We maintain sand courts for beach volleyball clubs, where the sand packs hard, stays wet and hides sharp litter. We need an unmanned tracked robot that tills the sand ahead of our sieving machines.

1. Volume: 20 robots a year.
2. Till packed wet sand at least 950 mm wide and 130 mm deep in one pass.
3. Finish a 300 m² court in 75 minutes, turns included.
4. Run 3 hours on one charge at an average draw of 3 kW.
5. Drive between courts at 3.5 km/h or more.
6. Mean ground pressure no more than 22 kPa.
7. Clear the ground by 110 mm under the carrier, and by 180 mm under the raised tool.
8. Lift the tool with 30 kg of wet sand clinging to it, and climb a 15° ramp in that state.
9. Fit our trailer: 2,300 mm long, 1,400 mm wide, 1,100 mm high under the cover, 550 kg.
10. One person must be able to take the tool off within ten minutes, so that other tools can follow.
11. Carry our fleet's pan-tilt camera (7 kg, base 184 mm square, four M8 holes on a 144 mm square) and two satellite antennas (150 mm across, 5/8-11 UNC thread).
12. Work in rain, salt air and blowing sand.
13. Emergency stop to ISO 13850. Tracks and tool brake under control, then lose power.
14. Cost: no more than €35,000 a robot for parts and labour, and €20,000 for all tooling together.

We are a sheet-metal and welding shop. We have no laminating room, and printed pieces can't exceed 400 mm in any direction.

## Design

**What the court asks for**

The trailer allows 550 kg. At a friction of 0.6 on sand, that much weight can pull at most 550 × 9.81 × 0.6 = 3.2 kN. This settles how the sand is cut.

| Choice | Option | Sized at the brief's limits | Result |
|---|---|---|---|
| Cutting | Dragged tines | 0.95 × 0.13 m at an assumed 40 kPa needs 4.9 kN | Tracks slip |
| | Powered rotor | Motor does the cutting | Chosen |
| Rotor drive | Motor in line outside the side plate | Half the carrier 610 mm + half a tool for the least cut 490 mm + 324 mm of drive = 1,424 mm | Too wide |
| | Motor over the hood, chain at the side | 1,225 mm overall | Chosen |
| Track drive | Motor and reducer in line across the hull | 240 mm motor + about 100 mm reducer, in 312 mm a side | Doesn't fit |
| | Motor lengthwise, right-angle gearbox | 130 mm across | Chosen |
| Shells | Injection moulding | Moulds over a metre long for 20 sets a year | Breaks the tooling limit |
| | Thermoformed sheet | Simple one-sided tools | Chosen |

**Two kilowatts at the blades**

I assume that packed wet sand takes 65 to 130 kJ/m³. The blades sweep 1,082 mm and reach 144 mm deep. In the worst sand, 2.0 kW then gives 2,010 / (1.082 × 0.144 × 130,000) = 0.10 m/s. A 300 m² court in 1 m lanes takes 50 minutes plus turns. One kilowatt would need 100 minutes.

The motor gives 7 N·m at 3,000 r/min. Through a 10:1 planetary gearbox and a 1:1 chain, the rotor gets 7 × 10 × 0.97 × 0.98 = 66.5 N·m at 300 r/min, where 64 is needed; the 4% to spare rests on assumed efficiencies. A slip clutch at 150 N·m sits between the 140 N·m peak and the gearbox's 180. The 12B chain then pulls at most 150 / 0.0428 = 3.5 kN.

The rotor is a 60 × 4 mm tube with five flanges and 30 bolted blades, 50 × 5 mm. If one blade tip takes all that the clutch lets through, its force is 150 / 0.165 = 910 N. On the 95 mm reach of the bent tip, this twists the shank to 3 × 86,000 / (50 × 5²) = 206 MPa. S355 would be at its shear yield, so the blades are hardened 42CrMo4. A strike on litter adds the rotor's own momentum, which the clutch can't limit; that load must be worked out before release.

The right bearing sits inside the side plate, which keeps the chain case narrow. The left one floats, because a welded frame is never exact.

**Tracks that carry and push**

Two bought rubber tracks, 200 mm wide, touch the ground over 666 mm. The mean pressure is 5,003 / (2 × 0.2 × 0.666) = 18.8 kPa with sand on the tool. Track centres are 950 mm apart.

A nine-tooth sprocket moves 9 × 72 = 648 mm a turn, so its working radius is 103 mm. On a 15° sand slope with a rolling resistance of 0.2, the robot needs 5,003 × (0.193 + 0.259) = 2.26 kN, or 117 N·m a side. A 6.4 N·m motor on 30:1 gives 170 N·m continuously and 420 at peak. At that peak the 35 mm shaft sees 50 MPa in torsion. The track's pull of 420 / 0.103 = 4.1 kN, 63 mm outside the outer bearing, adds about 62 MPa in bending, both before notch effects and track preload; fatigue with these is still to be calculated. On the ramp, each spring-applied brake must hold 5,003 × 0.259 × 0.103 / 2 = 67 N·m at the sprocket; its rating has yet to be specified.

Rollers, idler and top roller are one HDPE spool on one hub, 12 in all. The axles run between two plates. There is no suspension, which saves cost; a drive on hard paths at 3.9 km/h must show whether the rubber gives enough.

**Lifting with a top link**

The tool hangs on two 22 mm pins, and a self-locking actuator is its top link. The tool swings from 25° down to 33° up, which uses 197 of the 200 mm stroke. The actuator's lever is shortest at full depth, at 148 mm. An estimated 95 kg of tool and 30 kg of sand, taken at the rotor's 0.37 m, need 125 × 9.81 × 0.37 / 0.148 = 3.1 kN. The actuator is rated at 6 kN.

**A folded hull on two cross beams**

Floor, front and rear are one 3 mm strip, closed by 4 mm sides and stiffened by tubes 40 mm high. Two 80 × 40 × 4 mm beams carry the tracks. If one beam takes the whole robot, each end bends with 2.5 kN × 0.149 m = 373 N·m, or about 34 MPa.

The 88 kg battery lies low and forward, against the tool's weight. It holds 51.2 × 200 = 10.2 kWh, and 3 hours at 3 kW take 9.0.

**Sand out, air in**

Two fans push filtered air through the hull; it leaves by louvres in the floor and by the rubber-lipped notch for the actuator. Drivers, computer and controller board sit on an aluminium tray that closes the hull. Foam tapes seal the lid, and a hatch gives access to the fuses.

The camera stands on metal posts and pillars down to the tray, so its screws never squeeze plastic. One antenna stands on the deck and one on a hoop over it, 320 mm apart, so that they also give heading.

**Pieces and how they are made**

| Pieces | Material | Process | What it asks of the shape |
|---|---|---|---|
| Hull, hood, flap | S235, 2–10 mm | Laser, brake, weld | Straight bends, flat blanks |
| Track plates, lugs, arms, side plates | S355, 6–15 mm | Laser | Interfaces in one outline |
| Cross members | Standard tube | Saw | Vent holes |
| Shafts, sprocket hubs, pins | C45 | Turned | Standard bearing seats |
| Sprockets | 450 HB steel | Laser | Flat ring, bolted on |
| Nose, lid, fairings | ASA, 4 mm | Thermoformed, routed | Draft, rounded edges |
| Hoop, rails, grille frame | PA12 | Printed | Under 400 mm; hoop in two halves |
| Tray, hatch | 5052 aluminium | Laser | Flat |

Tracks, motors, gearboxes, clutch, actuator, battery, drivers, sensors and camera are bought.

**Leads that follow the tool**

Battery leads are 50 mm², driver feeds 16 mm² and motor leads 4 × 10 mm². The tool's leads leave a right-angle plug sideways and hang in a bow above the hitch arms, which opens and closes with the lift.

Four stop buttons in series act on a safety relay: one on each shoulder, and two on the lid's tail. A single one on the left shoulder would be 0.9 m from a person on the right, and 1.4 m from one beside the rotor. With four, the nearest is, seen from above, √(353² + 379²) = 518 mm from the rotor's bearing cap, at most 0.60 m from anyone beside the hull, and about 0.7 m from the flap's rear edge. The drivers brake at once; after 1 s the relay removes torque and opens the contactor.

**Assembly and service**

Weld and coat the frame, then fit drives, rollers and outer plates. Slide the idlers back and lever the tracks on. Next come actuator, battery, the bench-wired tray, nose, lid, hoop, fairings and camera. The tiller is built separately and pinned on. To remove it, lower it onto its rotor and a drop leg, take out three keeper screws and three pins, and unscrew one plug.

**Check against the brief**

| Target | Verdict |
|---|---|
| 950 × 130 mm cut | Size met: 1,082 × 144 mm, with narrow ridges left between the blades; tilling to be tested |
| Court in 75 min | To be tested; about 60 min at 0.1 m/s |
| 3 h at 3 kW | Met when new, if all is usable: 9.0 of 10.2 kWh; missed below 88% capacity, so usable and aged capacity need the supplier's figures, or the battery must grow |
| 3.5 km/h | Met: 3.9 |
| Mean pressure 22 kPa | Met: 18.8 loaded |
| Clearance 110 / 180 mm | Met: 127 mm at the fairings' lower edge, 150 mm under the hull's beams / 211 mm |
| 30 kg sand, 15° ramp | Lift and pull met; tipping estimated at 23°, to be tested |
| Trailer size | Met: about 2,030 × 1,225 × 979 mm with camera and flap at their furthest |
| 550 kg | Met by estimate: 480 kg |
| Tool off in 10 min | To be tested |
| Camera, antennas | Fit met: 184 mm base, four M8 on a 144 mm square; two 150 mm antennas on 5/8-11 UNC; rocking open |
| Rain, salt, sand | To be tested |
| Emergency stop | To be tested: a button lies within about 0.6 m of anyone beside the hull or the rotor, and the sequence is provided; stopping to be tested |
| Cost | Not costed; formed shells, laser-cut weldments, one roller design and no suspension serve it; quotes must be set against €35,000 and €20,000 |
| 20 a year | The processes suit it; the forming tools are not costed |

Still open:
- With the tool raised and loaded, the tail rollers carry most of the weight. Pressure there may reach about 64 kPa; the buyer must say whether the courts allow it. If they don't, the robot needs wider tracks or a lighter tool.
- The tracks are 1,150 mm over their edges, so each new lane leaves a 34 mm strip of the one tilled before pressed down. Between blade groups, 18 mm isn't swept. If the buyer can't take either, the rotor needs longer blade tips and more width.
- The supplier must confirm the 48 V tool motor's continuous rating; if it falls short, a larger motor is needed.
- The camera may rock at 17 to 22 Hz by estimate, close to the 15 Hz of the track links at top speed. If measurement confirms it, the tray under its pillars must be stiffened.

design.py (build123d, millimetres) builds the pieces and their assembly, and ends with product, the parts list, where each made piece names the folder of its shop programs. Its other words: bodies: what moves as one, the first standing still; joins: how the copies of a body hold; joints: a tree, each at 0 in the pose drawn; stops: copies that meet at the end of a range; loops: pins that close a linkage; couples: gears, screws, belts and cables; rolls: how it runs on the floor; springs: their two ends; cables: drawn only; order: each copy with the way it comes from, and how far; show: about six seconds of the product at work; along: threaded on before the wire is fixed; digs: goes into the ground; yearly: how many are made in a year; spec: the ratings, loads, sizes and flows of such a product; drives: what moves each axis; tools: tool points with their payload. Part 1 of 5:

FILE: design.py
"""Tracked sand tilling robot. x points to the tail, the robot's left side is -y, and"w" is a distance from the middle plane."""
from functools import cache
from math import acos, atan2, cos, degrees, hypot, pi, radians, sin, tan

from build123d import *


SIDES = (-1, 1)
LOW = (Align.CENTER, Align.CENTER, Align.MIN)
HIGH = (Align.CENTER, Align.CENTER, Align.MAX)
PITCH = {3: 0.5, 4: 0.7, 5: 0.8, 6: 1, 8: 1.25, 10: 1.5, 12: 1.75, 16: 2}
RIVET_NUT = (9, 13, 4)  # M6: hole, length, and where the thread starts
WELD_NUTS = {6: (11, 5), 8: (14, 6.5), 10: (17, 8), 12: (19, 10)}  # DIN 929: across flats, and height
CLEAR = {3: 3.4, 4: 4.5, 5: 5.5, 6: 6.6, 8: 9, 10: 11, 12: 13.5, 16: 17}
GASKET_T, GASKET_GAP = 2, 1.7  # flat rubber, and the room that its screws leave it

# Shells, thermoformed in ASA; the shop has no glass-fibre laminating
SHELL = 4
BODY_W, DECK_W, DECK_Z, SHOULDER_Z = 330, 240, 617, 556
SHOULDER_W = 327
SEAM_Z, SEAM_GAP = 506, 3
NOSE_BACK, NOSE_SIDE_BACK = -463, -557
NOSE_R, LID_R = 11, 12
NOSE_DRAFT = 3
NOSE_PULL = Vector(-1, 0, 0).rotate(Axis.Y, NOSE_DRAFT)
FACE_X, FACE_Z, FACE_LEAN = -675, 460, 10
FACE_TOP, FACE_BOTTOM = 138, -126
DECK_FRONT = -598
CHIN = (-612, 221)
CHEEK = ((-664, 297, 535), (-688, 277, 385), (-600, 325, 450))
BROW = ((-652, 246, 595), (-664, 297, 535), (-604, 324, 560))
LIP_DRAFT = 6
LID_BACK, LID_BACK_TOP = 542, 532
LID_CORNER = (498, 270)
BULKHEAD_X, BULKHEAD_T, BULKHEAD_SCREWS = NOSE_BACK + SEAM_GAP / 2, 20, (-250, -90, 90, 250)
SEAM_FOAM, RIM_FOAM, RIM_T = (10, 6.5), (6, 4), 6  # foam tapes as cut and as squeezed
RIM_IN = ((490, 309), (521, 266))
ENTRY, ENTRY_Z, ENTRY_PITCH, ENTRY_LEADS = (116, 28), 556, 14, (4, 4, 5, 4, 5, 4, 4)
HATCH_AT, HATCH, HATCH_RIM, HATCH_T, HATCH_PITCH = (110, 54), (470, 90), 15, 3, 110  # on the right shoulder
HATCH_FOAM, HATCH_SPACER = (3, 2), (4.3, 9)  # the foam as cut and as squeezed, and the spacers that set it
HATCH_HOLE, HATCH_SLOT = 5, 7  # in the lid: the middle pair is round and places the frame, the others are slots along the hatch
LID_TAB, LID_TABS_X, LID_TAB_Z, LID_TAB_SLOT, LID_TAB_NOTCH = (26, 1.5), (-420, -150, 110, 440), (471, 498, 509, 540), 9, (40, 34)

# Face of the nose: across, and up along the face
RING_OUT = ((236, 118, 40), (286, 78, 45), (243, -105, 42))
RING_IN = ((128, 87, 6), (146, 102, 6), (236, 102, 30), (270, 70, 34), (236, -78, 26))
RECESS = ((238, 104, 30), (272, 71, 34), (238, -80, 26))
BEZEL_T, BEZEL_LAP, BEZEL_SLOPE = 3, 5, 10
STRIP_INSET, STRIP, STRIP_GROOVE = 8, (5, 2), 6
GRILLE_OUT = ((170, -68, 0), (118, 72, 36))
GRILLE_IN = ((146, -68, 0), (104, 52, 24))
GRILLE_HIGH, GRILLE_T = 14, 1
MESH_PITCH, MESH_ROW, MESH_HOLE = 19, 10, (15, 16)
GRILLE_SCREWS = [(s * x, y) for s in SIDES for x, y in ((150, -47), (84, 61))]
LAMP_AT, SENSOR_AT = (199, 45), (201, -10)
LAMP_L, BUTTON_L, SOCKET_L = 26, 26, 56
PANEL_HOLE, SMALL_HOLE = 22.3, 16.3  # IEC 60947-5-1 panel holes
LAMP_HOLE = 20.5  # for an M20 stem

# Shoulder controls: x, and up the shoulder from its lower crease
STOP_AT, RESET_AT = (-418, 52), (-368, 50)
RIGHT_STOP, TAIL_STOPS = (-STOP_AT[0], STOP_AT[1]), [(s * 235, 55) for s in SIDES]  # on the right shoulder, whose x runs to the nose, and on the lid's tail
BUTTONS_AT = ((-161, 52), (-99, 54))
DISPLAY_AT, DISPLAY_SIZE, DISPLAY_CUT, DISPLAY_SCREWS = (-260, 54), (138, 92), (108, 72), 123

# Deck
DOMES_X = (-312, 396)
WHIP_X, WHIP_H, LIDAR_X = 247, 80, -188
LIDAR_MOUNT, LIDAR_BOLTS, LIDAR_SCREWS = (62, 62, 22), 38, 41
ANTENNA_D, POST_D, POST_L = 150, 16, 85
POST_HOLE, POST_STEM, ANTENNA_BACKING = 16.5, 28, (26, 48, 4)
DECK_ANTENNA, HOOP_ANTENNA = (507, 112), (436, -200)
ANTENNA_FOOT = (80, 46, 5)
COAX_R, COAX_TURNS, COAX_Z = 40, (90, 55), 2  # the TNC socket beside the thread
PLUG_D, PLUG_L = 14, 20
LID_SCREWS = [(485, s * 205) for s in SIDES]

# Fairings: the section is (height over the arcs' centres, w, corner radius)
FENDER_FRONT, FENDER_BACK, FENDER_Z = -514, 450, 271
FAIRING_W, FAIRING_LOW = 610, 127
FENDER_SECTION = ((162, BODY_W, 5), (144, 420, 40), (138, 540, 16), (103, 601, 14), (64, FAIRING_W, 40))
FENDER_EDGE_W, LIP_CORNER = 337, (-650, 360)
FRONT_CUT = ((-640, 326), (-402, FAIRING_LOW))
BACK_CUT = ((342, FAIRING_LOW), (510, 238), (568, 330))
SKIRT_R = 40
SCOOP_FRONT, SCOOP_Z, SCOOP_DEPTH = (-275, -205), (212, 346), 24
SCOOP_BACK = (236, 298)
RIBS_X, RIB_T, RIB_REACH, RIB_BOLT_W, SHELF, SHELF_Z = (-330, -30, 300), 15, 520, 348, (60, 42, 10), 396

# Hoop and its forward rails
HOOP_W, HOOP_TOP, HOOP_LOW, HOOP_BAR = 356, 689, 437, 12
HOOP_TOP_W, HOOP_KNEE = 250, 564
HOOP_SPLIT, HOOP_LAP, HOOP_EDGE, HOOP_WALL = 232, 15, 4, 4
HOOP_FRONT = ((232, 538), (272, 546), (322, 573), (338, 604), (349, HOOP_TOP))
HOOP_BACK = ((494, HOOP_TOP), (497, HOOP_KNEE), (531, 496), (496, HOOP_LOW))
RAIL_NOSE = ((77, 509), (-110, 481), (-131, 466), (-128, HOOP_LOW))
POCKET = ((86, 501), (216, 507), (HOOP_SPLIT + 8, 444), (101, 444))
POCKET_FLOOR = 335
SOCKET_AT, SOCKET_FLANGE = (160, 476), 40
CHARGE_INSERT, CHARGE_CONTACTS, CHARGE_KEY = (19, 14), (4.2, 10), (4, 13.5)  # diameter and height; bore and pitch; the keyway's width and reach
RAIL_SCREWS, RAIL_PIN = ((116, 452), (212, 452)), (-80, 452)
HOOP_TAB, HOOP_PAD = (302, 480), (10, 7, 6)

# Camera head, a bought pan-tilt unit: heights in the tower are from its seam with the pedestal
PAN_X, PAN_POSE, TILT_POSE = -502, -68, 28
TILT_RANGE, WORM_RATIO = (-45, 90), 40
FOOT_D, FOOT_T, POST_H, BASE_T, BASE_SIZE, BASE_BOLTS = 148, 4, 14, 6, 184, 144
BASE_POST_D, BASE_POST_HOLE = 14, 16  # the posts pass through nose and lid, which have room to grow round them
PEDESTAL_D, PEDESTAL_H, HEAD_WALL = 180, 78, 4
BASE_Z = DECK_Z + FOOT_T + POST_H
PEDESTAL_Z = BASE_Z + BASE_T
TOWER_Z = PEDESTAL_Z + PEDESTAL_H + 1
TOWER_W, DOME_Z, TILT_Z, SWING_R = 56, 98, 108, 122
TOWER_FLOOR = (12, 20)
TOWER_SCREWS = [(s * x, z) for s in SIDES for x, z in ((72, 40), (50, 148))]
CAMERA_W, CAMERA_SECTION, CAMERA_X = 114, (98, 108, 32), (-85, -68, 99, 112)
SHIELD_X, SHIELD_TOP, SHIELD_LOW, SHIELD_T = (-90, 136), 65, -27, 2.5
SHIELD_SCREWS = ((-50, 12), (68, 12))
IR_W, IR_DROP, IR_D, IR_X, VISOR_X = 118, -8, 114, (-60, 96), 124
HEAD_SHAFT, HEAD_BORE, TILT_HALF = 20, 10, 82
HEAD_SEAT = (32, 7)  # bearing 6804
PAN_DRIVE_Z, PAN_FLANGE = 670, 70
WORM_Y, WORM_HALF, WORM_POSTS = 25, 19, [(x, y) for x in (-21, 21) for y in (-21, 39)]
CAP_SCREWS, HEAD_SEAM = 88, 2
HEAD_GASKET, WINDOW_SQUEEZE = 2.5, 0.6  # the seams' rubber before it is squeezed, and what the lamp's window takes up of its ring

# Hull, a welded frame of tube and sheet
HULL_FRONT, HULL_BACK, HULL_W, HULL_LOW, HULL_TOP = -545, 505, 326, 190, 500
HULL_T, TUB_T, TUB_R, APPROACH = 4, 3, 4, 45
INSIDE_W = HULL_W - HULL_T
TUBE, TUBE_WALL, MIDDLE_TUBE, MIDDLE_X = 40, 3, (60, 40, 4), 90
RAIL_W, RAIL_Z = INSIDE_W - TUBE / 2, HULL_TOP - TUBE / 2
BEAM, BEAMS_X, CAP_T, CAP_BOLTS = (80, 40, 4), (-228, 216), 12, 40
BEAM_Z = HULL_LOW - BEAM[1] / 2
BATTERY, BATTERY_X, BATTERY_BOLTS, BATTERY_RAIL = (400, 480, 270), -288, (320, 510), (40, 10)
FANS_AT, FAN_SIZE, FAN_SCREWS, FAN_GUARD = [(s * 68, 310) for s in SIDES], (120, 25), 105, 2
DRAWER, DRAWER_TOP, DRAWER_FOOT, MAT, CLIP = (280, 9), 385, 56, (124, 7), (200, 16, 2)
LOUVRES_X, DRAINS = 400, [(x, s * 298) for x in (-470, 300) for s in SIDES]
ISOLATOR_AT, TOOL_SOCKET_AT = (120, 400), (-85, 325)
NOTCH, NOTCH_LIP = (70, 368), (55, 150, 3)
TOW_AT, TOW_W, TOW_T = (-560, 197), 226, 10
TRAY_T, TRAY_W, TRAY_BACK, PILLAR_D = 6, 322, 534, 22
TRAY_Z = HULL_TOP + TRAY_T
TRAY_SCREWS_X = (-480, -180, 120, 420)

# Running gear
TRACK_W, TRACK_WIDTH, TRACK_T, TRACK_LUG, TRACK_CORD, LINKS, LINK = 475, 200, 18, 14, 8, 34, 72
ROLLER_R, ROLLER_HALF, GROOVE_R, GROOVE_HALF = 65, 66, 38, 37
ROLLER_Z, ROLLER_FIRST, ROLLER_PITCH = ROLLER_R + TRACK_T + TRACK_LUG, -339, 222
IDLER, IDLER_SLOT, PLATE_NOSE = (-496, 213), (-20, 45), -538
TOP_ROLLER = (-50, 252)
ROAD = [(ROLLER_FIRST + k * ROLLER_PITCH, ROLLER_Z) for k in range(4)]
WHEELS = [IDLER, *ROAD, TOP_ROLLER]
PLATE_T, PLATE_GAP, PLATE_EDGE = 6, 78, 26
AXLE_SHOULDER, AXLE_HALF, COLLAR_D, AXLE_SOCKET, SOCKET_DRILL = 43, 110, 26, (8, 9), (8.2, 12)
ROLLER_HUB, ROLLER_COLLAR, ROLLER_BEARING, HUB_FLOOR = (53, 42), (58, 4), (20, 47, 14), AXLE_SHOULDER - 0.2
YOKE_BACK, YOKE, YOKE_SEAT, FORK_W = 72, (50, 15), 3, 69
ANCHOR_X, ANCHOR, ANCHOR_TAB, TENSION_BOLT, TENSION_SLEEVE = -361, (56, 15), 28, 110, (25, 4, 16)
SPANNER_WINDOW = ((-330, 165, 6), (-286, 165, 6), (-276, 204, 6), (-240, 204, 6), (-240, 250, 6), (-330, 250, 6))

# Track drives
SPROCKET, TEETH, SPROCKET_R, SPROCKET_T, TOOTH = (400, 250), 9, 95, 20, (32, 14, 16)
DRIVE_BOLTS, DRIVE_FLANGE, DRIVE_SPIGOT, PAD_T, PAD_FRONT = 108, 130, 82, 10, 68
DRIVE_SEATS, DRIVE_END = ((HULL_W, HULL_W + 17), (403, 420)), 442
HUB_W, HUB_FLANGE, HUB_BOLTS, HUB_SPIGOT = (434, 495), 110, 86, 60
GEARBOX_FACE, GEARBOX_T, GEARBOX_OFFSET, MOTOR_FACE, MOTOR_BOLTS = INSIDE_W - PAD_T, 120, 55, 90, 145
SHAFT_D, SHAFT_START, KEY, DRIVE_KEYS = 35, 200, (10, 8, 50), (255, 464)
END_WASHER, HUB_PLAY = (48, 6), 0.06
TRACK_RATIO, TRACK_MOTOR, BRAKE_L, ENCODER = 30, (130, 14, 165, 22, 45), 45, (110, 30)  # a motor: size, flange, length, shaft and its reach

# Lift
PIVOT, HITCH_W, HITCH_T, ARM_T, HITCH_PIN = (560, 240), 200, 15, 8, 22
ANCHOR_PIN, MAST_PIN, LINK_PIN, MAST_T, MAST_GAP = (150, 465), (680, 425), 19, 8, 16
LIFT_RANGE, PIN_HEAD, PIN_KNOB, PIN_TIP, KEEPER = (-25, 33), (56, 5), (14, 12, 26, 8), 12, 20
LEG_AT, LEG, LEG_FOOT, LEG_INDEX, LEG_HOLE, LEG_STOP, PLUNGER_PULL = (265, 222), (218, 36, 6), (64, 60), 48, 8.3, 34, 9

# Tiller
ROTOR, ROTOR_R, TILLER_W, SIDE_T = (922, 167), 165, 550, 6
SIDE_PLATE = ((686, 183, 4), (686, 319, 4), (740, 322, 20), (839, 396, 12), (982, 410, 12), (1076, 353, 12), (1122, 355, 6), (1120, 305, 10), (1102, 267, 10), (1125, 226, 8), (1055, 162, 20), (1000, 95, 10), (830, 95, 10))
TILLER_BEAM, TILLER_BEAM_AT = (30, 60, 4), (701, 282)
GUARD_ROD, GUARD_AT = 10, (695, 194)
STAYS_Y = (-290, 0, 290)
HOOD, HOOD_T = ((694, 312), (743, 312), (841, 387), (981, 401), (1072, 334)), 2.5  # the gap over the blades is narrowest where it begins
REAR_TUBE, REAR_TUBE_RUN = (15, 30, 2), 28  # on the hood's rear slope, so far from its edge
HOUSING_SIZE, HOUSING_BOLTS, HOUSING_BOSS, HOUSING_H, HOUSING_LEAN = 120, 88, 94, 40, 5
ROTOR_BEARING, FREE_SEAT, DRIVEN_SEAT, FLOAT, HOUSING_T = (35, 72, 23), 8, -27, 2, 12  # seats from the side plate's outer face
CUP_D, CUP_FLANGE, CUP_BOLTS = 84, (120, 8), 104
ROTOR_TUBE, ROTOR_END, DISC_T, DISC_PLUG = (60, 4), 480, 24, 14
STUB_COLLAR, STUB_PILOT, STUB_BOLT, DOWEL, DOWEL_CIRCLE = 12, (28, 7), 130, (8, 16), 42
FLANGES_Y, FLANGE_D, FLANGE_T, HELIX, BLADE_BOLTS = [220 * k for k in range(-2, 3)], 190, 6, 12, (54, 80)
BLADE_WIDTH, BLADE_T, BLADE_ROOT, BLADE_REACH, BLADE_R, BEVEL, BLADE_LAND = 50, 5, 38, 98, 22, 20, 0.8
CHAIN_PITCH, CHAIN_TEETH, CHAIN_RUN, CHAIN_ANGLE, CHAIN_OUT = 19.05, 14, 15, 122, 28  # ISO 606 12B-1
CHAIN_R = CHAIN_PITCH / 2 / sin(pi / CHAIN_TEETH)
CHAIN_EASE, CHAIN_PLATE = 3, 16  # the wheels stand closer than the chain allows, and the slipper takes up the rest
CHAIN_SPAN, JACK_LEAD = CHAIN_RUN * CHAIN_PITCH - CHAIN_EASE, degrees(CHAIN_EASE / CHAIN_R)
SLACK_RUN = (CHAIN_SPAN - CHAIN_EASE - CHAIN_PITCH) / 2
SLACK_SAG = ((CHAIN_RUN // 2 * CHAIN_PITCH) ** 2 - SLACK_RUN ** 2) ** 0.5
SLIPPER_D, ECCENTRIC_D, ECCENTRIC_L, THROW = 36, 28, 40, 7
SLIPPER_AT = (SLACK_RUN + CHAIN_PITCH / 2, CHAIN_R - SLACK_SAG + (CHAIN_PLATE + SLIPPER_D) / 2)
JACK = (ROTOR[0] + CHAIN_SPAN * cos(radians(CHAIN_ANGLE)), ROTOR[1] + CHAIN_SPAN * sin(radians(CHAIN_ANGLE)))
MOTOR_LEAN, TOOL_RATIO, REDUCER_L, REDUCER_BOLTS = 37, 10, 104, 100
TOOL_MOTOR, TOOL_ENCODER = (100, 12, 190, 22, 45), (80, 30)  # the body is 100 across, not 80 like its end cover: no 80 frame gives the rotor's power
TOOL_MOTOR_PILOT, TOOL_MOTOR_BOLTS, ADAPTER_L, ADAPTER_THREAD = 95, 115, 26, 16  # IEC 60072 flange FF115, and the gearbox's adapter for it
REDUCER_CARRIER, REDUCER_INPUT = (60, 28, 50), (40, 4.2, 49.8, 16, 66)  # the carrier: diameter and both ends from the output face; the input as input_shaft takes it
JACK_D, JACK_KEY, JACK_BOLTS, REDUCER_PILOT, MOTOR_KEY = 25, (8, 7, 36), 99, 80, 6
FLANGE_BEARING_T, BLADE_HOLE = 13, 10.5
CLUTCH, COUPLING, JAWS = (68, -14, 30), (65, 48, 88), (4, 17, 16)  # diameter and both ends from the robot's middle; jaws: number, inner radius, length
GUARD_HALF, GUARD_T, GUARD_FOOT, GUARD_L, GUARDS_Y, GUARD_SCREWS = 44, 2, 20, 269, (-15, 255), (85, 235)
CASE_R, CASE_T, CASE_DEPTH, CASE_FLANGE, CASE_BOLTS_R, SHOE = 62, 2, 48, (83, 3), 75, (4, 100, 20)
FLAP_HINGE, FLAP, FLAP_T, FLAP_LIFT = (1100, 328), ((1082, 322), (1145, 222), (1236, 190)), 2, 50
ROD_W, ROD_PIN, ROD_ANGLE, ROD_L, TRUNNION_RUN = 330, (1232, 215), 117, 280, 185
CHEEK_T, RIB_GAP, BRACKET_GAP, FLAP_PIN, TRUNNION_D, TRUNNION_FLAT, TRUNNION_SEAT = 6, 9.5, 16.5, 16, 32, 12, 15.5
SPRING_D, SPRING_WIRE, SPRING_COILS, SPRING_FREE, SPRING_SEAT = 28, 3, 14, 143, 50

# Electrics on the tray: x, y, length, width, height, small sockets and the y of their row, and then
# the right-angle plugs or lugs of the heavy leads, each (x, y, heading, cable)
MAIN, BRANCH, PHASES = 13, 8.5, 19  # cables of 50 mm2, 16 mm2 and 4 x 10 mm2
MODULES = {
    "Computer": (-320, -150, 150, 120, 52, 5, 0), "Network switch": (-320, -10, 130, 64, 30, 6, 0), "Navigation receiver": (-80, -10, 130, 70, 34, 5, 0),
    "Radio": (310, 30, 70, 44, 22, 3, 0), "Lift driver": (290, 110, 110, 60, 32, 5, 0), "Brake resistor": (430, 110, 90, 50, 26, 1, 0),
    "Converter 24": (-330, 170, 110, 74, 34, 5, 0), "Converter 12": (-330, 85, 100, 74, 34, 4, 0), "Safety relay": (-160, 85, 150, 44, 40, 7, 0),
    "Precharge relay": (-205, 195, 64, 30, 26, 3, 0), "Precharge resistor": (-100, 200, 60, 28, 16, 2, 0),
    "Fuse": (-280, 250, 100, 50, 40, 2, 0, (-38, 0, 180, MAIN), (38, 0, 0, MAIN)), "Contactor": (-130, 250, 76, 60, 40, 4, -22, (-27, 0, 180, MAIN), (27, 0, 0, MAIN)),
    "Plus bar": (35, 250, 150, 50, 40, 0, 0, (-63, 0, 180, MAIN), (5, 0, 270, BRANCH), (42, 0, 270, BRANCH), (63, 3, 0, BRANCH), (63, -13, 0, 4)),
    "Minus bar": (55, 155, 150, 50, 22, 2, 16, (-63, 0, 180, MAIN), (-35, 0, 270, BRANCH), (5, -4, 270, BRANCH), (63, 3, 0, BRANCH), (63, -13, 0, 6))}
DRIVER, DRIVERS_AT = (170, 110, 48, 5, 0, (-72, 34, 180, BRANCH), (-72, -34, 180, BRANCH), (-72, 0, 180, PHASES)), [(365, y) for y in (-235, -115, 235)]
BOARD, BOARD_AT, BOARD_HOLES, BOARD_LIFT = (140, 96, 1.6), (-90, -160), [(a * 65, b * 43) for a in SIDES for b in SIDES], 8
BOARD_PLUGS = {"supply": (-48, 38), "contactor": (-22, 38), "drivers": (8, 38), "computer": (42, 38), "stop": (-48, -38), "buttons": (-22, -38), "sensors": (8, -38), "lamps": (42, -38), "fans": (60, 0)}
TRAY_PORTS = {"left": (205, -235), "tool": (205, -115), "right": (205, 235), "charge": (170, 100), "service": (160, -175), "fans": (-410, -252), "minus": (-72, 155), "plus": (-385, 250)}
EAR, SOCKET_D, SOCKET_H, SOCKET_PITCH, LUG_L, PORT_D = 14, 12, 8, 20, 26, 50


def outline(points):
    """A closed outline; a point's third number rounds that corner."""
    with BuildSketch() as sketch:
        Polygon(*[p[:2] for p in points], align=None)
        for p in points:
            if len(p) > 2 and p[2]:
                fillet(sketch.vertices().sort_by_distance((p[0], p[1], 0))[0], p[2])
    return sketch.sketch


def both_halves(half):
    """The corners of an outline that is symmetric about its Y axis."""
    return [*half, *[(-p[0], *p[1:]) for p in reversed(half)]]


def lathe(points):
    """A half section (radius, z) to revolve about Z; a point's third number chamfers that corner."""
    corners = []
    for before, p, after in zip(points[-1:] + points[:-1], points, points[1:] + points[:1]):
        here = Vector(*p[:2])
        corners += [here + (Vector(*q[:2]) - here).normalized() * p[2] for q in (before, after)] if len(p) > 2 else [here]
    with BuildSketch(Plane.XZ) as sketch:
        Polygon(*[(c.X, c.Y) for c in corners], align=None)
    return sketch.sketch


def folded(points, t, r):
    """The section of a bent sheet: the points run along one face, the metal lies to their left, and r is the inside radius."""
    ways = [(Vector(*b) - Vector(*a)).normalized() for a, b in zip(points, points[1:])]
    near, far = [], []
    for k, p in enumerate(points):
        u, v = ways[max(k - 1, 0)], ways[min(k, len(ways) - 1)]
        q = Vector(*p) + Vector(-u.Y - v.Y, u.X + v.X) * (t / (1 + u.dot(v)))
        radii = (0, 0) if u is v else (r + t, r) if u.cross(v).Z > 0 else (r, r + t)
        near.append((*p, radii[0]))
        far.append((q.X, q.Y, radii[1]))
    return outline(near + far[::-1])


def polar(origin, radius, angle):
    return origin[0] + radius * cos(radians(angle)), origin[1] + radius * sin(radians(angle))


def heading(a, b):
    return degrees(atan2(b[1] - a[1], b[0] - a[0]))


def along_edge(a, b, run):
    return polar(a, run, heading(a, b))


def circle_of(pitch_d, count, start=0, centre=(0, 0)):
    return [polar(centre, pitch_d / 2, start + 360 * k / count) for k in range(count)]


def at(point, up=(0, 0, 1), along=None):
    """The place whose origin is point and whose Z points along up."""
    return Location(Plane(point, along or ((0, 1, 0) if abs(up[0]) > 0.9 else (1, 0, 0)), up))


def out(s, point, w):
    """At (x, z) = point and w from the middle on side s, with Z pointing outward."""
    return at((point[0], s * w, point[1]), (0, s, 0))


def upright(y, t, point=(0, 0)):
    """For a plate t thick that is drawn in (x, z) and stands with its middle at y."""
    return at((point[0], y + t / 2, point[1]), (0, -1, 0))


def facet(a, b, c, inside):
    """The plane through three points that faces away from inside."""
    normal = (Vector(b) - Vector(a)).cross(Vector(c) - Vector(a))
    return Plane(a, z_dir=normal if normal.dot(Vector(a) - Vector(inside)) > 0 else -normal)


def faceted(planes, radius, inset=0):
    """The body behind all these planes and their mirror images, with its edges rounded."""
    with BuildPart() as body:
        Box(3000, 3000, 3000)
        for plane in planes:
            o, n = plane.origin, plane.z_dir
            for s in SIDES if abs(n.Y) > 1e-6 else (1,):
                split(bisect_by=Plane((o.X, s * o.Y, o.Z), z_dir=(n.X, s * n.Y, n.Z)).offset(-radius), keep=Keep.BOTTOM)
        offset(amount=radius - inset, kind=Kind.ARC)
    return body.part


def bores(points, d, plane=Plane.XY):
    """Circles to cut holes with."""
    with BuildSketch(plane) as sketch:
        with Locations(*[tuple(p[:2]) for p in points]):
            Circle(d / 2)
    return sketch.sketch


def block(x, y, z):
    """A box between three pairs of limits."""
    return Solid.make_box(*(max(p) - min(p) for p in (x, y, z)), Plane((min(x), min(y), min(z))))


def blind_hole(d, depth):
    """Drilled down from z = 0, with the drill's point."""
    with BuildPart() as hole:
        revolve(lathe([(0, 0), (d / 2, 0), (d / 2, -depth), (0, -depth - 0.3 * d)]), Axis.Z)
    return hole.part


FLIP = Rot(180, 0, 0)
FACE = Plane((FACE_X, 0, FACE_Z), (0, -1, 0), (-cos(radians(FACE_LEAN)), 0, sin(radians(FACE_LEAN))))
SHOULDER = Plane((0, -SHOULDER_W, SHOULDER_Z), (1, 0, 0), (0, SHOULDER_Z - DECK_Z, SHOULDER_W - DECK_W))
RIGHT_SHOULDER = Plane((0, SHOULDER_W, SHOULDER_Z), (-1, 0, 0), (0, DECK_Z - SHOULDER_Z, SHOULDER_W - DECK_W))
TAIL = Plane((LID_BACK, 0, SEAM_Z), (0, 1, 0), (DECK_Z - SEAM_Z, 0, LID_BACK - LID_BACK_TOP))
DECK = Plane.XY.offset(DECK_Z)
LIP = Plane((CHIN[0], 0, CHIN[1]), (cos(radians(LIP_DRAFT)), 0, -sin(radians(LIP_DRAFT))), (-sin(radians(LIP_DRAFT)), 0, -cos(radians(LIP_DRAFT))))
BASE_POSTS = [(PAN_X + a * BASE_BOLTS / 2, b * BASE_BOLTS / 2) for a in SIDES for b in SIDES]
LIDAR_POSTS = [(LIDAR_X, s * LIDAR_BOLTS / 2) for s in SIDES]
LIP_SCREWS = [(34, s * 170) for s in SIDES]
HEAD_CABLE_HOLE = (PAN_X, 0)
COAX_AT = [polar(p, COAX_R, turn) for p, turn in zip((DECK_ANTENNA, HOOP_ANTENNA), COAX_TURNS)]


# ---------------------------------------------------------------- shells

def nose_body(inset=0):
    inside = (-560, 0, 420)
    top, bottom = (FACE.from_local_coords((0, v)) for v in (FACE_TOP, FACE_BOTTOM))
    taper = Vector(-100, -100 * tan(radians(NOSE_DRAFT)), 0)
    edge, crease = Vector(NOSE_BACK, BODY_W, SEAM_Z), Vector(NOSE_BACK, SHOULDER_W, SHOULDER_Z)
    across = Vector(0, 100, 0)
    return faceted([
        FACE, DECK, LIP, Plane((NOSE_BACK + 60, 0, 0), z_dir=(1, 0, 0)),
        facet(top, top + across, (DECK_FRONT, 0, DECK_Z), inside),
        facet(bottom, bottom + across, LIP.origin, inside),
        facet(edge, edge + taper, edge + Vector(0, 0, 100), inside),
        facet(crease, crease + taper, (NOSE_BACK, DECK_W, DECK_Z), inside),
        facet(*CHEEK, inside), facet(*BROW, inside)], NOSE_R, inset)


def nose_window():
    with BuildSketch(FACE.offset(-SHELL / 2)) as sketch:
        add(outline(both_halves(RING_OUT)))
        offset(amount=0.7)
    return sketch.sketch


def make_nose():
    with BuildPart() as nose:
        add(nose_body())
        add(nose_body(SHELL), mode=Mode.SUBTRACT)
        split(bisect_by=Plane.YZ.offset(NOSE_BACK), keep=Keep.BOTTOM)
        extrude(Plane.XZ * outline([(NOSE_SIDE_BACK, 0), (0, 0), (0, SEAM_Z), (NOSE_SIDE_BACK, SEAM_Z, SEAM_GAP)]), 400, both=True, mode=Mode.SUBTRACT)
        extrude(nose_window(), 2 * SHELL, dir=NOSE_PULL, both=True, mode=Mode.SUBTRACT)
        extrude(bores(BASE_POSTS[:2], BASE_POST_HOLE, DECK), 10, both=True, mode=Mode.SUBTRACT)
        extrude(bores([HEAD_CABLE_HOLE], 30, DECK), 10, both=True, mode=Mode.SUBTRACT)
        extrude(bores(LIP_SCREWS, 8, LIP), 10, both=True, mode=Mode.SUBTRACT)
    return nose.part


def lid_body(inset=0):
    inside, along = (0, 0, 540), Vector(100, 0, 0)
    edge, crease = Vector(0, BODY_W, SEAM_Z), Vector(0, SHOULDER_W, SHOULDER_Z)
    back, front = Vector(LID_BACK, LID_CORNER[1], SEAM_Z), Vector(NOSE_BACK - 40, 0, SEAM_Z)
    return faceted([
        DECK, Plane((0, 0, SEAM_Z - 40), z_dir=(0, 0, -1)),
        facet(edge, edge + along, crease, inside),
        facet(crease, crease + along, (0, DECK_W, DECK_Z), inside),
        facet(back, (LID_BACK, 0, SEAM_Z), (LID_BACK_TOP, 0, DECK_Z), inside),
        facet(back, (LID_CORNER[0], BODY_W, SEAM_Z), (LID_BACK_TOP, LID_CORNER[1], DECK_Z), inside),
        facet(front, front + Vector(0, 100, 0), front + Vector(10, 0, 100), inside)], LID_R, inset)


DECK_UNITS = [*[(x, 0) for x in (*DOMES_X, WHIP_X)], *COAX_AT]
DECK_HOLES = {10: LIDAR_POSTS + LID_SCREWS, BASE_POST_HOLE: BASE_POSTS[2:], POST_HOLE: [DECK_ANTENNA], SMALL_HOLE: [*DECK_UNITS, (LIDAR_X, 0)]}
SHOULDER_HOLES = {PANEL_HOLE: [STOP_AT, *BUTTONS_AT], SMALL_HOLE: [RESET_AT], 5: [(DISPLAY_AT[0] + s * DISPLAY_SCREWS / 2, DISPLAY_AT[1]) for s in SIDES]}


def display_window():
    with BuildSketch() as sketch:
        with Locations(DISPLAY_AT):
            RectangleRounded(*DISPLAY_CUT, 5)
    return sketch.sketch


ON_HATCH = RIGHT_SHOULDER.shift_origin(RIGHT_SHOULDER.from_local_coords(HATCH_AT))
HATCH_SCREWS = [(HATCH_PITCH * k, s * (HATCH[1] - HATCH_RIM) / 2) for k in range(-2, 3) for s in SIDES]
HATCH_HOLES, HATCH_SLOTS = [p for p in HATCH_SCREWS if p[0] == 0], [p for p in HATCH_SCREWS if p[0] != 0]


def hatch_slots():
    with BuildSketch() as sketch:
        with Locations(*HATCH_SLOTS):
            SlotOverall(HATCH_SLOT, HATCH_HOLE)
    return sketch.sketch


def hatch_window():
    with BuildSketch() as sketch:
        RectangleRounded(HATCH[0] - 2 * HATCH_RIM, HATCH[1] - 2 * HATCH_RIM, 12)
    return sketch.sketch


def make_lid():
    with BuildPart() as lid:
        add(lid_body())
        add(lid_body(SHELL), mode=Mode.SUBTRACT)
        split(bisect_by=Plane.XY.offset(SEAM_Z))
        split(bisect_by=Plane.YZ.offset(NOSE_BACK + SEAM_GAP))
        for plane, holes in ((DECK, DECK_HOLES), (SHOULDER, SHOULDER_HOLES), (RIGHT_SHOULDER, {PANEL_HOLE: [RIGHT_STOP]}), (TAIL, {PANEL_HOLE: TAIL_STOPS})):
            for d, points in holes.items():
                extrude(bores(points, d, plane), 2 * SHELL, both=True, mode=Mode.SUBTRACT)
        extrude(SHOULDER * display_window(), 2 * SHELL, both=True, mode=Mode.SUBTRACT)
        for opening in (hatch_window(), bores(HATCH_HOLES, HATCH_HOLE), hatch_slots()):
            extrude(ON_HATCH * opening, 2 * SHELL, both=True, mode=Mode.SUBTRACT)
    return lid.part


def hatch_plate(t, hole, window=True):
    with BuildPart() as plate:
        with BuildSketch():
            RectangleRounded(*HATCH, 10)
            add(bores(HATCH_SCREWS, hole), mode=Mode.SUBTRACT)
            if window:
                add(hatch_window(), mode=Mode.SUBTRACT)
        extrude(amount=t)
    return plate.part


def make_hatch():
    return hatch_plate(HATCH_T, CLEAR[4], window=False)


def make_hatch_seal():
    """Closed-cell EPDM foam"""
    return hatch_plate(HATCH_FOAM[0], HATCH_SPACER[1] + 0.5)


def make_hatch_frame():
    """Bonded inside the lid, and tapped"""
    return hatch_plate(SHELL, 4)


def tray_rim(front):
    """The tray's outline behind x = front."""
    return [(front, TRAY_W), (LID_CORNER[0] - 3, TRAY_W, 5), (TRAY_BACK, LID_CORNER[1] - 1, 5)]


def left_and_right(half):
    return outline([*half, *[(p[0], -p[1], *p[2:]) for p in reversed(half)]])


def rim_band(face, t):
    """What lies of a face along the lid's sides and tail, behind the bulkhead."""
    start = BULKHEAD_X + BULKHEAD_T / 2
    with BuildPart() as band:
        extrude(face, t, dir=(0, 0, 1))
        extrude(left_and_right([(start, RIM_IN[0][1]), *[(*p, 10) for p in RIM_IN]]), t, dir=(0, 0, 1), mode=Mode.SUBTRACT)
        split(bisect_by=Plane.YZ.offset(start))
    return band.part


def lid_wall(z):
    """The w of the inner face of the lid's side."""
    lean = atan2(BODY_W - SHOULDER_W, SHOULDER_Z - SEAM_Z)
    return BODY_W - (z - SEAM_Z) * tan(lean) - SHELL / cos(lean)


def make_lid_rim():
    """Bonded inside the lid's edge, where it presses the foam tape on the tray. The lid's tabs fill its notches"""
    top, (width, t) = TRAY_Z + RIM_FOAM[1] + RIM_T, LID_TAB
    with BuildPart() as rim:
        add(rim_band(Pos(0, 0, -top) * section(lid_body(SHELL), Plane.XY.offset(top)), RIM_T))
        with Locations(*[(x, s * lid_wall(top)) for x in LID_TABS_X for s in SIDES]):
            Box(width + 0.4, 2 * t, RIM_T, align=LOW, mode=Mode.SUBTRACT)
    return rim.part


def make_lid_tab():
    """Drawn in (w, z). Bonded to the lid's side and screwed to the top rail, it holds the rim down on its tape; the slot lets the lid grow"""
    (width, t), (low, knee, *on_wall) = LID_TAB, LID_TAB_Z
    with BuildPart() as tab:
        extrude(folded([(INSIDE_W + t, low), (INSIDE_W + t, knee), *[(lid_wall(z), z) for z in on_wall]], t, 2 * t), width / 2, both=True)
        with BuildSketch(Plane.YZ.offset(INSIDE_W)):
            with Locations((RAIL_Z, 0)):
                SlotOverall(LID_TAB_SLOT, CLEAR[4], rotation=90)
        extrude(amount=t, mode=Mode.SUBTRACT)
    return tab.part


def make_lid_seal():
    return rim_band(left_and_right(tray_rim(BULKHEAD_X)), RIM_FOAM[0])


def lid_section(inset):
    """Across the lid, drawn in (y, z), so far inside its outer face."""
    foot = along_edge((BODY_W, SEAM_Z), (SHOULDER_W, SHOULDER_Z), -50)
    with BuildSketch() as sketch:
        add(outline(both_halves([foot, (SHOULDER_W, SHOULDER_Z), (DECK_W, DECK_Z)])))
        offset(amount=-inset, kind=Kind.INTERSECTION)
        fillet(sketch.vertices().sort_by(Axis.Y)[2:], max(LID_R - inset, 1))
        with Locations((0, TRAY_Z)):
            Rectangle(3 * BODY_W, DECK_Z, align=(Align.CENTER, Align.MIN), mode=Mode.INTERSECT)
    return sketch.sketch


def entry_outline():
    with BuildSketch() as sketch:
        with Locations((0, ENTRY_Z)):
            SlotOverall(*ENTRY)
    return sketch.sketch


ENTRY_HOLES = [(ENTRY_PITCH * (k - len(ENTRY_LEADS) // 2), ENTRY_Z) for k in range(len(ENTRY_LEADS))]


def make_bulkhead():
    """It stands under the seam of nose and lid, and shuts the electrics off from the nose"""
    with BuildPart() as bulkhead:
        extrude(lid_section(SHELL + SEAM_FOAM[1]), BULKHEAD_T / 2, both=True)
        extrude(entry_outline(), BULKHEAD_T, both=True, mode=Mode.SUBTRACT)
        add([at((y, TRAY_Z, 0), (0, -1, 0)) * blind_hole(3.3, 15) for y in BULKHEAD_SCREWS], mode=Mode.SUBTRACT)
    return bulkhead.part


def make_seam_seal():
    """Nose and lid both lie on it, and rain runs off along the seam"""
    with BuildPart() as seal:
        extrude(lid_section(SHELL + SEAM_FOAM[1] - SEAM_FOAM[0]), BULKHEAD_T / 2, both=True)
        extrude(lid_section(SHELL + SEAM_FOAM[1]), BULKHEAD_T, both=True, mode=Mode.SUBTRACT)
    return seal.part


def make_cable_entry():
    """Split, so that leads go in with their plugs on"""
    with BuildPart() as entry:
        extrude(entry_outline(), BULKHEAD_T / 2, both=True)
        for point, d in zip(ENTRY_HOLES, ENTRY_LEADS):
            extrude(bores([point], d), BULKHEAD_T, both=True, mode=Mode.SUBTRACT)
    return entry.part


def scoop(grown=0):
    """The wedge that the fairing's scoop is pressed in by: its floor falls toward the tail, and its walls lean."""
    low, high = ((x, z, FAIRING_W) for x, z in zip(SCOOP_BACK, SCOOP_Z))
    start, start_high = ((x, z, FAIRING_W) for x, z in zip(SCOOP_FRONT, SCOOP_Z))
    inside = (150, FENDER_Z, FAIRING_W - 2)
    with BuildPart() as wedge:
        add(block((-500, 400), (100, 450), (500, FAIRING_W + 10)))
        for plane in (facet(start, start_high, Vector(low) - Vector(0, 0, SCOOP_DEPTH), inside),
                      facet(start, low, Vector(low) + Vector(0, 20, -10), inside),
                      facet(start_high, high, Vector(high) + Vector(0, -20, -10), inside),
                      facet(low, high, Vector(high) + Vector(-11, 0, -10), inside)):
            split(bisect_by=plane.offset(grown), keep=Keep.BOTTOM)
    return wedge.part


def fairing_body(inset=0):
    """The fairing as a solid, drawn in (x, z, w): the fender's section runs up, round the nose, along the track and round the tail."""
    reach, base = 250, BODY_W - 40
    with BuildSketch() as section:
        add(outline(both_halves([(reach, base), (reach, BODY_W), *FENDER_SECTION])))
        if inset:
            offset(amount=-inset)
        split(bisect_by=Plane.YZ)
    with BuildPart() as body:
        rib = Plane((FENDER_FRONT, FENDER_Z, 0), (0, 1, 0), (1, 0, 0)) * section.sketch
        extrude(rib, FENDER_BACK - FENDER_FRONT, dir=(1, 0, 0))
        revolve(rib, Axis((FENDER_FRONT, FENDER_Z, 0), (0, 0, 1)), 90)
        revolve(Pos(FENDER_BACK - FENDER_FRONT, 0) * rib, Axis((FENDER_BACK, FENDER_Z, 0), (0, 0, -1)), 90)
        extrude(body.faces().sort_by(Axis.Y)[0], FENDER_Z - FAIRING_LOW + 60, dir=(0, -1, 0))
        add(scoop(inset), mode=Mode.SUBTRACT)
    return body.part


def fairing_outline():
    front, back = polar(FRONT_CUT[0], 110, heading(*FRONT_CUT[::-1])), polar(BACK_CUT[2], 120, heading(*BACK_CUT[1:]))
    top = SEAM_Z - SEAM_GAP
    return outline([front, (*FRONT_CUT[1], SKIRT_R), (*BACK_CUT[0], SKIRT_R), (*BACK_CUT[1], SKIRT_R), back, (back[0], top), (front[0], top)])


def scoop_mouth():
    """The slot in the scoop's steep end wall."""
    ends = [polar((SCOOP_BACK[0] - 12, SCOOP_Z[0]), run, heading(*zip(SCOOP_BACK, SCOOP_Z))) for run in (10, 144)]
    with BuildSketch() as sketch:
        with Locations(Pos(*(sum(v) / 2 for v in zip(*ends))) * Rot(0, 0, heading(*ends))):
            RectangleRounded(134, 26, 4)
    return sketch.sketch


PANEL_X = (NOSE_SIDE_BACK + SEAM_GAP, 503)
LIP_START = (PANEL_X[0] - 10, FENDER_EDGE_W)

LIP_EDGE = (LIP_START, polar(LIP_START, 120, heading(LIP_START, LIP_CORNER)))
PANEL_HOLES = [RAIL_SCREWS[0], RAIL_PIN]
PANEL_STEP = (SOCKET_AT[0] - SOCKET_FLANGE / 2 - 6, HOOP_LOW - 1.5)  # the panel ends under the rail, so that the fairing comes off with the hoop in place


@cache
def make_left_fairing():
    with BuildPart() as fairing:
        add(fairing_body())
        add(fairing_body(SHELL), mode=Mode.SUBTRACT)
        extrude(Plane.XY.offset(BODY_W - 15) * fairing_outline(), FAIRING_W, mode=Mode.INTERSECT)
        for x in ((-800, PANEL_X[0]), (PANEL_X[1], 800)):
            add(block(x, (0, 600), (0, FENDER_EDGE_W)), mode=Mode.SUBTRACT)
        extrude(Plane.XZ * outline([LIP_EDGE[0], LIP_EDGE[1], (LIP_EDGE[1][0], BODY_W), (LIP_START[0], BODY_W)]), 600, both=True, mode=Mode.SUBTRACT)
        extrude(Plane.XY.offset(FAIRING_W) * scoop_mouth(), 2 * SCOOP_DEPTH, both=True, mode=Mode.SUBTRACT)
        extrude(bores(PANEL_HOLES, 8, Plane.XY.offset(BODY_W)), 2 * SHELL, both=True, mode=Mode.SUBTRACT)
        extrude(outline([(*PANEL_STEP, 4), (800, PANEL_STEP[1]), (800, 600), (PANEL_STEP[0], 600)]), FENDER_EDGE_W, mode=Mode.SUBTRACT)
    return fairing.part


def make_right_fairing():
    with BuildPart() as fairing:
        add(make_left_fairing())
        mirror(about=Plane.XY, mode=Mode.REPLACE)
    return fairing.part


def bezel_body(grown=0):
    """The black recess of the face, as the solid that it is formed over."""
    with BuildPart() as body:
        with BuildSketch(Plane.XY.offset(-SHELL + 2)):
            add(outline(both_halves(RECESS)))
            offset(amount=2 + grown * 2 ** 0.5)
        with BuildSketch(Plane.XY.offset(-SHELL - BEZEL_SLOPE - grown)):
            add(outline(both_halves(RECESS)))
            offset(amount=-BEZEL_SLOPE + grown * (2 ** 0.5 - 1))
        loft(ruled=True)
    return body.part


def bezel_rim():
    with BuildSketch() as sketch:
        add(outline(both_halves(RING_OUT)))
        offset(amount=BEZEL_LAP)
    return sketch.sketch


def grille_opening():
    return outline(both_halves([(GRILLE_IN[0][0] - 3, GRILLE_IN[0][1] + 4, 5), GRILLE_IN[1]]))


BEZEL_FLOOR = -SHELL - BEZEL_SLOPE
BEZEL_HOLES = {LAMP_HOLE: [(s * LAMP_AT[0], LAMP_AT[1]) for s in SIDES], SMALL_HOLE: [(s * SENSOR_AT[0], SENSOR_AT[1]) for s in SIDES], 5: GRILLE_SCREWS}
RING_LED = (0, RING_OUT[-1][1] + STRIP_INSET)


def make_bezel():
    with BuildPart() as bezel:
        extrude(Plane.XY.offset(-SHELL) * bezel_rim(), -BEZEL_T)
        add(bezel_body(BEZEL_T))
        add(bezel_body(), mode=Mode.SUBTRACT)
        split(bisect_by=Plane.XY.offset(-SHELL), keep=Keep.BOTTOM)
        extrude(grille_opening(), -30, mode=Mode.SUBTRACT)
        for d, points in {**BEZEL_HOLES, 8: [RING_LED]}.items():
            extrude(bores(points, d), -30, mode=Mode.SUBTRACT)
    return bezel.part


def strip_band(width):
    """A band along the light ring, all round."""
    edges = []
    for s in SIDES:
        with BuildSketch() as edge:
            add(outline(both_halves(RING_OUT)))
            offset(amount=-STRIP_INSET - s * width / 2)
        edges.append(edge.sketch)
    return edges[0] - edges[1]


def make_light_ring():
    """An opal diffuser, with the LED strip in a groove in its back."""
    with BuildPart() as ring:
        with BuildSketch():
            add(outline(both_halves(RING_OUT)))
            add(outline(both_halves(RING_IN)), mode=Mode.SUBTRACT)
        extrude(amount=SHELL + 1)
        extrude(strip_band(STRIP_GROOVE), STRIP[1], dir=(0, 0, 1), mode=Mode.SUBTRACT)
    return ring.part


def make_ring_lamp():
    with BuildPart() as strip:
        extrude(strip_band(STRIP[0]), STRIP[1], dir=(0, 0, 1))
    return strip.part


def make_grille():
    (foot, low, _), (top, high, _) = GRILLE_IN
    cells = [(MESH_PITCH * (k + row % 2 / 2), low + 12 + MESH_ROW * row) for row in range(11) for k in range(-8, 8)]
    cells = [(x, y) for x, y in cells if abs(x) < foot - (foot - top) * (y - low) / (high - low) - 5]
    with BuildPart() as grille:
        with BuildSketch():
            add(outline(both_halves([(x - 2, y - 2 * (y > 0), r) for x, y, r in GRILLE_OUT])))
            with Locations(*cells):
                Polygon((MESH_HOLE[0] / 2, 0), (0, MESH_HOLE[1] / 2), (-MESH_HOLE[0] / 2, 0), (0, -MESH_HOLE[1] / 2), align=None, mode=Mode.SUBTRACT)
            add(bores(GRILLE_SCREWS, CLEAR[4]), mode=Mode.SUBTRACT)
        extrude(amount=GRILLE_T)
    return grille.part


def make_grille_frame():
    with BuildPart() as frame:
        with BuildSketch():
            add(outline(both_halves(GRILLE_OUT)))
            add(outline(both_halves(GRILLE_IN)), mode=Mode.SUBTRACT)
        extrude(amount=GRILLE_HIGH)
        chamfer([e for e in frame.edges().group_by(Axis.Z)[-1] if e.center().Y > GRILLE_OUT[0][1] + 1], 5)
        extrude(bores(GRILLE_SCREWS, 3.3), GRILLE_HIGH - 3, mode=Mode.SUBTRACT)
    return frame.part


RIB_THREAD = 16


def make_fairing_rib():
    """Drawn in (w, z), and bonded under the fender. Its screw comes straight up between hull and track"""
    root, knee, edge = ((w, FENDER_Z + high) for high, w, _ in FENDER_SECTION[:3])
    steep, flat = heading(root, knee), heading(knee, edge)
    knee = polar(knee, SHELL / cos(radians(flat - steep) / 2), (steep + flat) / 2 - 90)
    start, tip = (polar(knee, (w - knee[0]) / cos(radians(slope)), slope) for w, slope in ((BODY_W + 4, steep), (RIB_REACH, flat)))
    with BuildPart() as rib:
        extrude(outline([(start[0], SHELF_Z), (tip[0], SHELF_Z, 2), tip, (*knee, FENDER_SECTION[1][2] + SHELL), start]), RIB_T / 2, both=True)
        hole = at((RIB_BOLT_W, SHELF_Z, 0), (0, -1, 0))
        add([hole * blind_hole(8 - PITCH[8], RIB_THREAD + 3 * PITCH[8]), hole * Pos(0, 0, -RIB_THREAD) * disc(8, RIB_THREAD)], mode=Mode.SUBTRACT)
    return rib.part


def make_rib_shelf():
    """Welded to the hull's side"""
    width, reach, t = SHELF
    with BuildPart() as shelf:
        with BuildSketch():
            add(outline(both_halves([(width / 2, 0), (width / 2, reach, 12)])))
            add(bores([(0, RIB_BOLT_W - HULL_W)], CLEAR[10]), mode=Mode.SUBTRACT)
        extrude(amount=t)
    return shelf.part


def hoop_pocket():
    return Plane.XY.offset(POCKET_FLOOR) * outline([(*p, 4) for p in POCKET])


def hoop_pad(play=0):
    """The hoop's front foot, which lies on the hull through a notch in the rail"""
    (x, z), (ahead, half, high) = RAIL_SCREWS[1], HOOP_PAD
    return block((x - ahead - play, HOOP_SPLIT + 10), (z - half - play, z + half + play), (HULL_W, POCKET_FLOOR + high))


@cache
def hoop_half():
    """Drawn in (x, z, w). The two halves lap over the middle of the deck; the printer can't take the hoop whole"""
    under, lap = HOOP_TOP - HOOP_BAR, HOOP_TOP - HOOP_BAR / 2
    with BuildPart() as hoop:
        with BuildSketch(Plane.YZ):
            add(outline([(HOOP_LOW, BODY_W), (HOOP_LOW, HOOP_W - HOOP_EDGE), (HOOP_LOW + HOOP_EDGE, HOOP_W), (HOOP_KNEE, HOOP_W), (HOOP_TOP, HOOP_TOP_W, 24), (HOOP_TOP, -HOOP_LAP), (under, -HOOP_LAP), (under, HOOP_TOP_W - 14, 14), (HOOP_KNEE + 2, BODY_W)]))
        extrude(amount=600)
        extrude(Plane.XY.offset(-50) * outline([(HOOP_SPLIT, HOOP_LOW), HOOP_FRONT[0], *[(*p, 30) for p in HOOP_FRONT[1:-1]], HOOP_FRONT[-1], HOOP_BACK[0], *[(*p, 15) for p in HOOP_BACK[1:-1]], HOOP_BACK[-1]]), 500, mode=Mode.INTERSECT)
        extrude(Plane.XY.offset(BODY_W) * outline([(HOOP_SPLIT + 24, HOOP_LOW + 10), (HOOP_SPLIT + 24, 530), (330, HOOP_KNEE - 12), (484, HOOP_KNEE - 12), (492, 496), (484, HOOP_LOW + 10)]), HOOP_W - BODY_W - HOOP_WALL, mode=Mode.SUBTRACT)
        extrude(hoop_pocket(), 40, mode=Mode.SUBTRACT)
        add(hoop_pad())
        extrude(bores(RAIL_SCREWS[1:], CLEAR[6], Plane.XY.offset(HULL_W)), 20, mode=Mode.SUBTRACT)
        w, z = HOOP_TAB
        add(block((HULL_BACK, HULL_BACK + 8), (z - 13, z + 13), (w - 12, BODY_W + 5)))
        extrude(bores([(z, w)], CLEAR[6], Plane.YZ.offset(HULL_BACK)), 8, mode=Mode.SUBTRACT)
    return hoop.part


def make_left_hoop():
    with BuildPart() as hoop:
        add(hoop_half())
        add(block((0, 600), (600, HOOP_TOP - HOOP_BAR / 2), (-HOOP_LAP, HOOP_LAP)), mode=Mode.SUBTRACT)
        extrude(bores([HOOP_ANTENNA, COAX_AT[1]], POST_HOLE, Plane((0, HOOP_TOP, 0), (1, 0, 0), (0, 1, 0))), -HOOP_BAR, mode=Mode.SUBTRACT)
    return hoop.part


def make_right_hoop():
    with BuildPart() as hoop:
        add(hoop_half())
        add(block((0, 600), (HOOP_TOP - HOOP_BAR / 2, 800), (-HOOP_LAP, HOOP_LAP)), mode=Mode.SUBTRACT)
        mirror(about=Plane.XY, mode=Mode.REPLACE)
    return hoop.part


@cache
def make_left_rail():
    with BuildPart() as rail:
        extrude(Plane.XY.offset(BODY_W) * outline([(HOOP_SPLIT, HOOP_LOW), HOOP_FRONT[0], (*RAIL_NOSE[0], 0), (*RAIL_NOSE[1], 20), (*RAIL_NOSE[2], 14), (*RAIL_NOSE[3], 10)]), HOOP_W - BODY_W)
        chamfer([e for e in rail.edges().group_by(Axis.Z)[-1] if e.center().X < HOOP_SPLIT - 1], HOOP_EDGE)
        extrude(hoop_pocket(), 40, mode=Mode.SUBTRACT)
        extrude(Plane.XY.offset(BODY_W) * outline([(-62, HOOP_LOW + 7), (-62, 480), (74, 500), (86, HOOP_LOW + 7)]), HOOP_W - BODY_W - HOOP_WALL, mode=Mode.SUBTRACT)
        extrude(bores(PANEL_HOLES, CLEAR[6], Plane.XY.offset(BODY_W)), 10, mode=Mode.SUBTRACT)
        add(hoop_pad(1), mode=Mode.SUBTRACT)
        with Locations((*SOCKET_AT, BODY_W)):
            Box(SOCKET_FLANGE + 2, SOCKET_FLANGE + 2, 20, mode=Mode.SUBTRACT)
        extrude(bores([RAIL_PIN], 13, Plane.XY.offset(POCKET_FLOOR)), HOOP_W, mode=Mode.SUBTRACT)
    return rail.part


def make_right_rail():
    with BuildPart() as rail:
        add(make_left_rail())
        mirror(about=Plane.XY, mode=Mode.REPLACE)
    return rail.part


# ---------------------------------------------------------------- hull, all

HULL_OUTLINE = ((HULL_FRONT, HULL_TOP), (HULL_FRONT, HULL_LOW + APPROACH), (HULL_FRONT + APPROACH, HULL_LOW), (HULL_BACK, HULL_LOW), (HULL_BACK, HULL_TOP))
DRIVE_HOLES = circle_of(DRIVE_BOLTS, 4, 45, SPROCKET)
FAN_HOLES = [(y + a * FAN_SCREWS / 2, z + b * FAN_SCREWS / 2) for y, z in FANS_AT for a in SIDES for b in SIDES]
PANEL_SCREWS = [(y + s * 28, z) for y, z in (ISOLATOR_AT, TOOL_SOCKET_AT) for s in SIDES]
BOW = Plane((HULL_FRONT + APPROACH / 2, 0, HULL_LOW + APPROACH / 2), (0, 1, 0), (-1, 0, -1))


def make_hull_side():
    with BuildPart() as side:
        with BuildSketch():
            add(outline([HULL_OUTLINE[0], *[(*p, TUB_R + TUB_T) for p in HULL_OUTLINE[1:-1]], HULL_OUTLINE[-1]]))
            for points, d in (([SPROCKET], DRIVE_SPIGOT + 0.4), (DRIVE_HOLES, CLEAR[10]), ([*RAIL_SCREWS, RAIL_PIN], RIVET_NUT[0]), ([SOCKET_AT], 21)):
                add(bores(points, d), mode=Mode.SUBTRACT)
            with Locations(*[(x, HULL_TOP) for x in LID_TABS_X]):
                RectangleRounded(LID_TAB_NOTCH[0], 2 * LID_TAB_NOTCH[1], HULL_T, mode=Mode.SUBTRACT)
        extrude(amount=HULL_T)
    return side.part


def make_tub():
    """Front wall, floor and rear wall in one strip. The fans draw through the front wall; air and water leave by the floor."""
    front, back, floor = Plane.YZ.offset(HULL_FRONT), Plane.YZ.offset(HULL_BACK), Plane.XY.offset(HULL_LOW)
    with BuildPart() as tub:
        extrude(Plane.XZ * folded(HULL_OUTLINE, TUB_T, TUB_R), INSIDE_W, both=True)
        for plane, points, d in ((front, FAN_HOLES, 4), (BOW, [(0, 0)], RIVET_NUT[0]), (floor, DRAINS, 11), (back, [ISOLATOR_AT, TOOL_SOCKET_AT], 42), (back, PANEL_SCREWS, CLEAR[5]),
                                 (back, [(s * HOOP_TAB[0], HOOP_TAB[1]) for s in SIDES], RIVET_NUT[0])):
            extrude(bores(points, d, plane), TUB_T + 1, both=True, mode=Mode.SUBTRACT)
        with BuildSketch(back):
            with Locations((0, HULL_TOP)):
                RectangleRounded(NOTCH[0], 2 * (HULL_TOP - NOTCH[1]), 20)
        with BuildSketch(front):
            with Locations(*FANS_AT):
                Circle(FAN_SIZE[0] / 2 - 3)
                for angle in (0, 90):
                    Rectangle(FAN_SIZE[0], 4, rotation=angle, mode=Mode.SUBTRACT)
        with BuildSketch(floor):
            with Locations((LOUVRES_X, 0)):
                with GridLocations(14, 90, 8, 3):
                    SlotOverall(70, 5, rotation=90)
        extrude(amount=TUB_T + 1, both=True, mode=Mode.SUBTRACT)
    return tub.part


def tube_section(width, height, wall):
    """EN 10219 hollow section, across X."""
    with BuildSketch(Plane.YZ) as section:
        RectangleRounded(width, height, 1.5 * wall)
        RectangleRounded(width - 2 * wall, height - 2 * wall, 0.5 * wall, mode=Mode.SUBTRACT)
    return section.sketch


def vented_tube(width, height, wall, length):
    with BuildPart() as tube:
        extrude(tube_section(width, height, wall), length / 2, both=True)
        extrude(bores([(length / 4, 0)], 3.5), -height, mode=Mode.SUBTRACT)
    return tube.part


RAIL_X = (HULL_FRONT + TUB_T, HULL_BACK - TUB_T)
BEAM_L = 2 * (TRACK_W + PLATE_GAP - CAP_T)


def make_top_rail():
    with BuildPart() as rail:
        extrude(Pos(RAIL_X[0], 0, 0) * tube_section(TUBE, TUBE, TUBE_WALL), RAIL_X[1] - RAIL_X[0])
        extrude(bores([(x, 0) for x in TRAY_SCREWS_X], RIVET_NUT[0]), TUBE, mode=Mode.SUBTRACT)
        extrude(bores([(SOCKET_AT[0], SOCKET_AT[1] - RAIL_Z)], 21, Plane.XZ), TUBE, both=True, mode=Mode.SUBTRACT)
        extrude(bores([(x, 0) for x in LID_TABS_X], 4, Plane.XZ), TUBE, both=True, mode=Mode.SUBTRACT)  # tapped in both walls, so that one rail serves either side
    return rail.part


def make_front_tube():
    return vented_tube(TUBE, TUBE, TUBE_WALL, 2 * (INSIDE_W - TUBE))


def make_middle_tube():
    return vented_tube(*MIDDLE_TUBE, 2 * (INSIDE_W - TUBE))


def make_cross_beam():
    return vented_tube(*BEAM, BEAM_L)


def make_beam_cap():
    with BuildPart() as cap:
        with BuildSketch():
            RectangleRounded(*BEAM[:2], 1.5 * BEAM[2])
            add(bores([(s * CAP_BOLTS / 2, 0) for s in SIDES], 10), mode=Mode.SUBTRACT)
        extrude(amount=CAP_T)
    return cap.part


def make_drive_pad():
    """It reaches floor, rear wall and top rail, which take the pull of the track."""
    back, low, high = RAIL_X[1] - SPROCKET[0], HULL_LOW + TUB_T - SPROCKET[1], HULL_TOP - TUBE - SPROCKET[1]
    with BuildPart() as pad:
        with BuildSketch():
            add(outline([(-PAD_FRONT, low, 3), (back, low, TUB_R + 1), (back, high, 3), (-PAD_FRONT, high, 3)]))
            Circle(DRIVE_SPIGOT / 2 + 0.2, mode=Mode.SUBTRACT)
            add(bores(circle_of(DRIVE_BOLTS, 4, 45), CLEAR[10]), mode=Mode.SUBTRACT)
        extrude(amount=PAD_T)
    return pad.part


def make_battery_rail():
    with BuildPart() as rail:
        with BuildSketch():
            RectangleRounded(BATTERY[0] - 20, BATTERY_RAIL[0], 5)
            add(bores([(s * BATTERY_BOLTS[0] / 2, 0) for s in SIDES], 8), mode=Mode.SUBTRACT)
        extrude(amount=BATTERY_RAIL[1])
    return rail.part
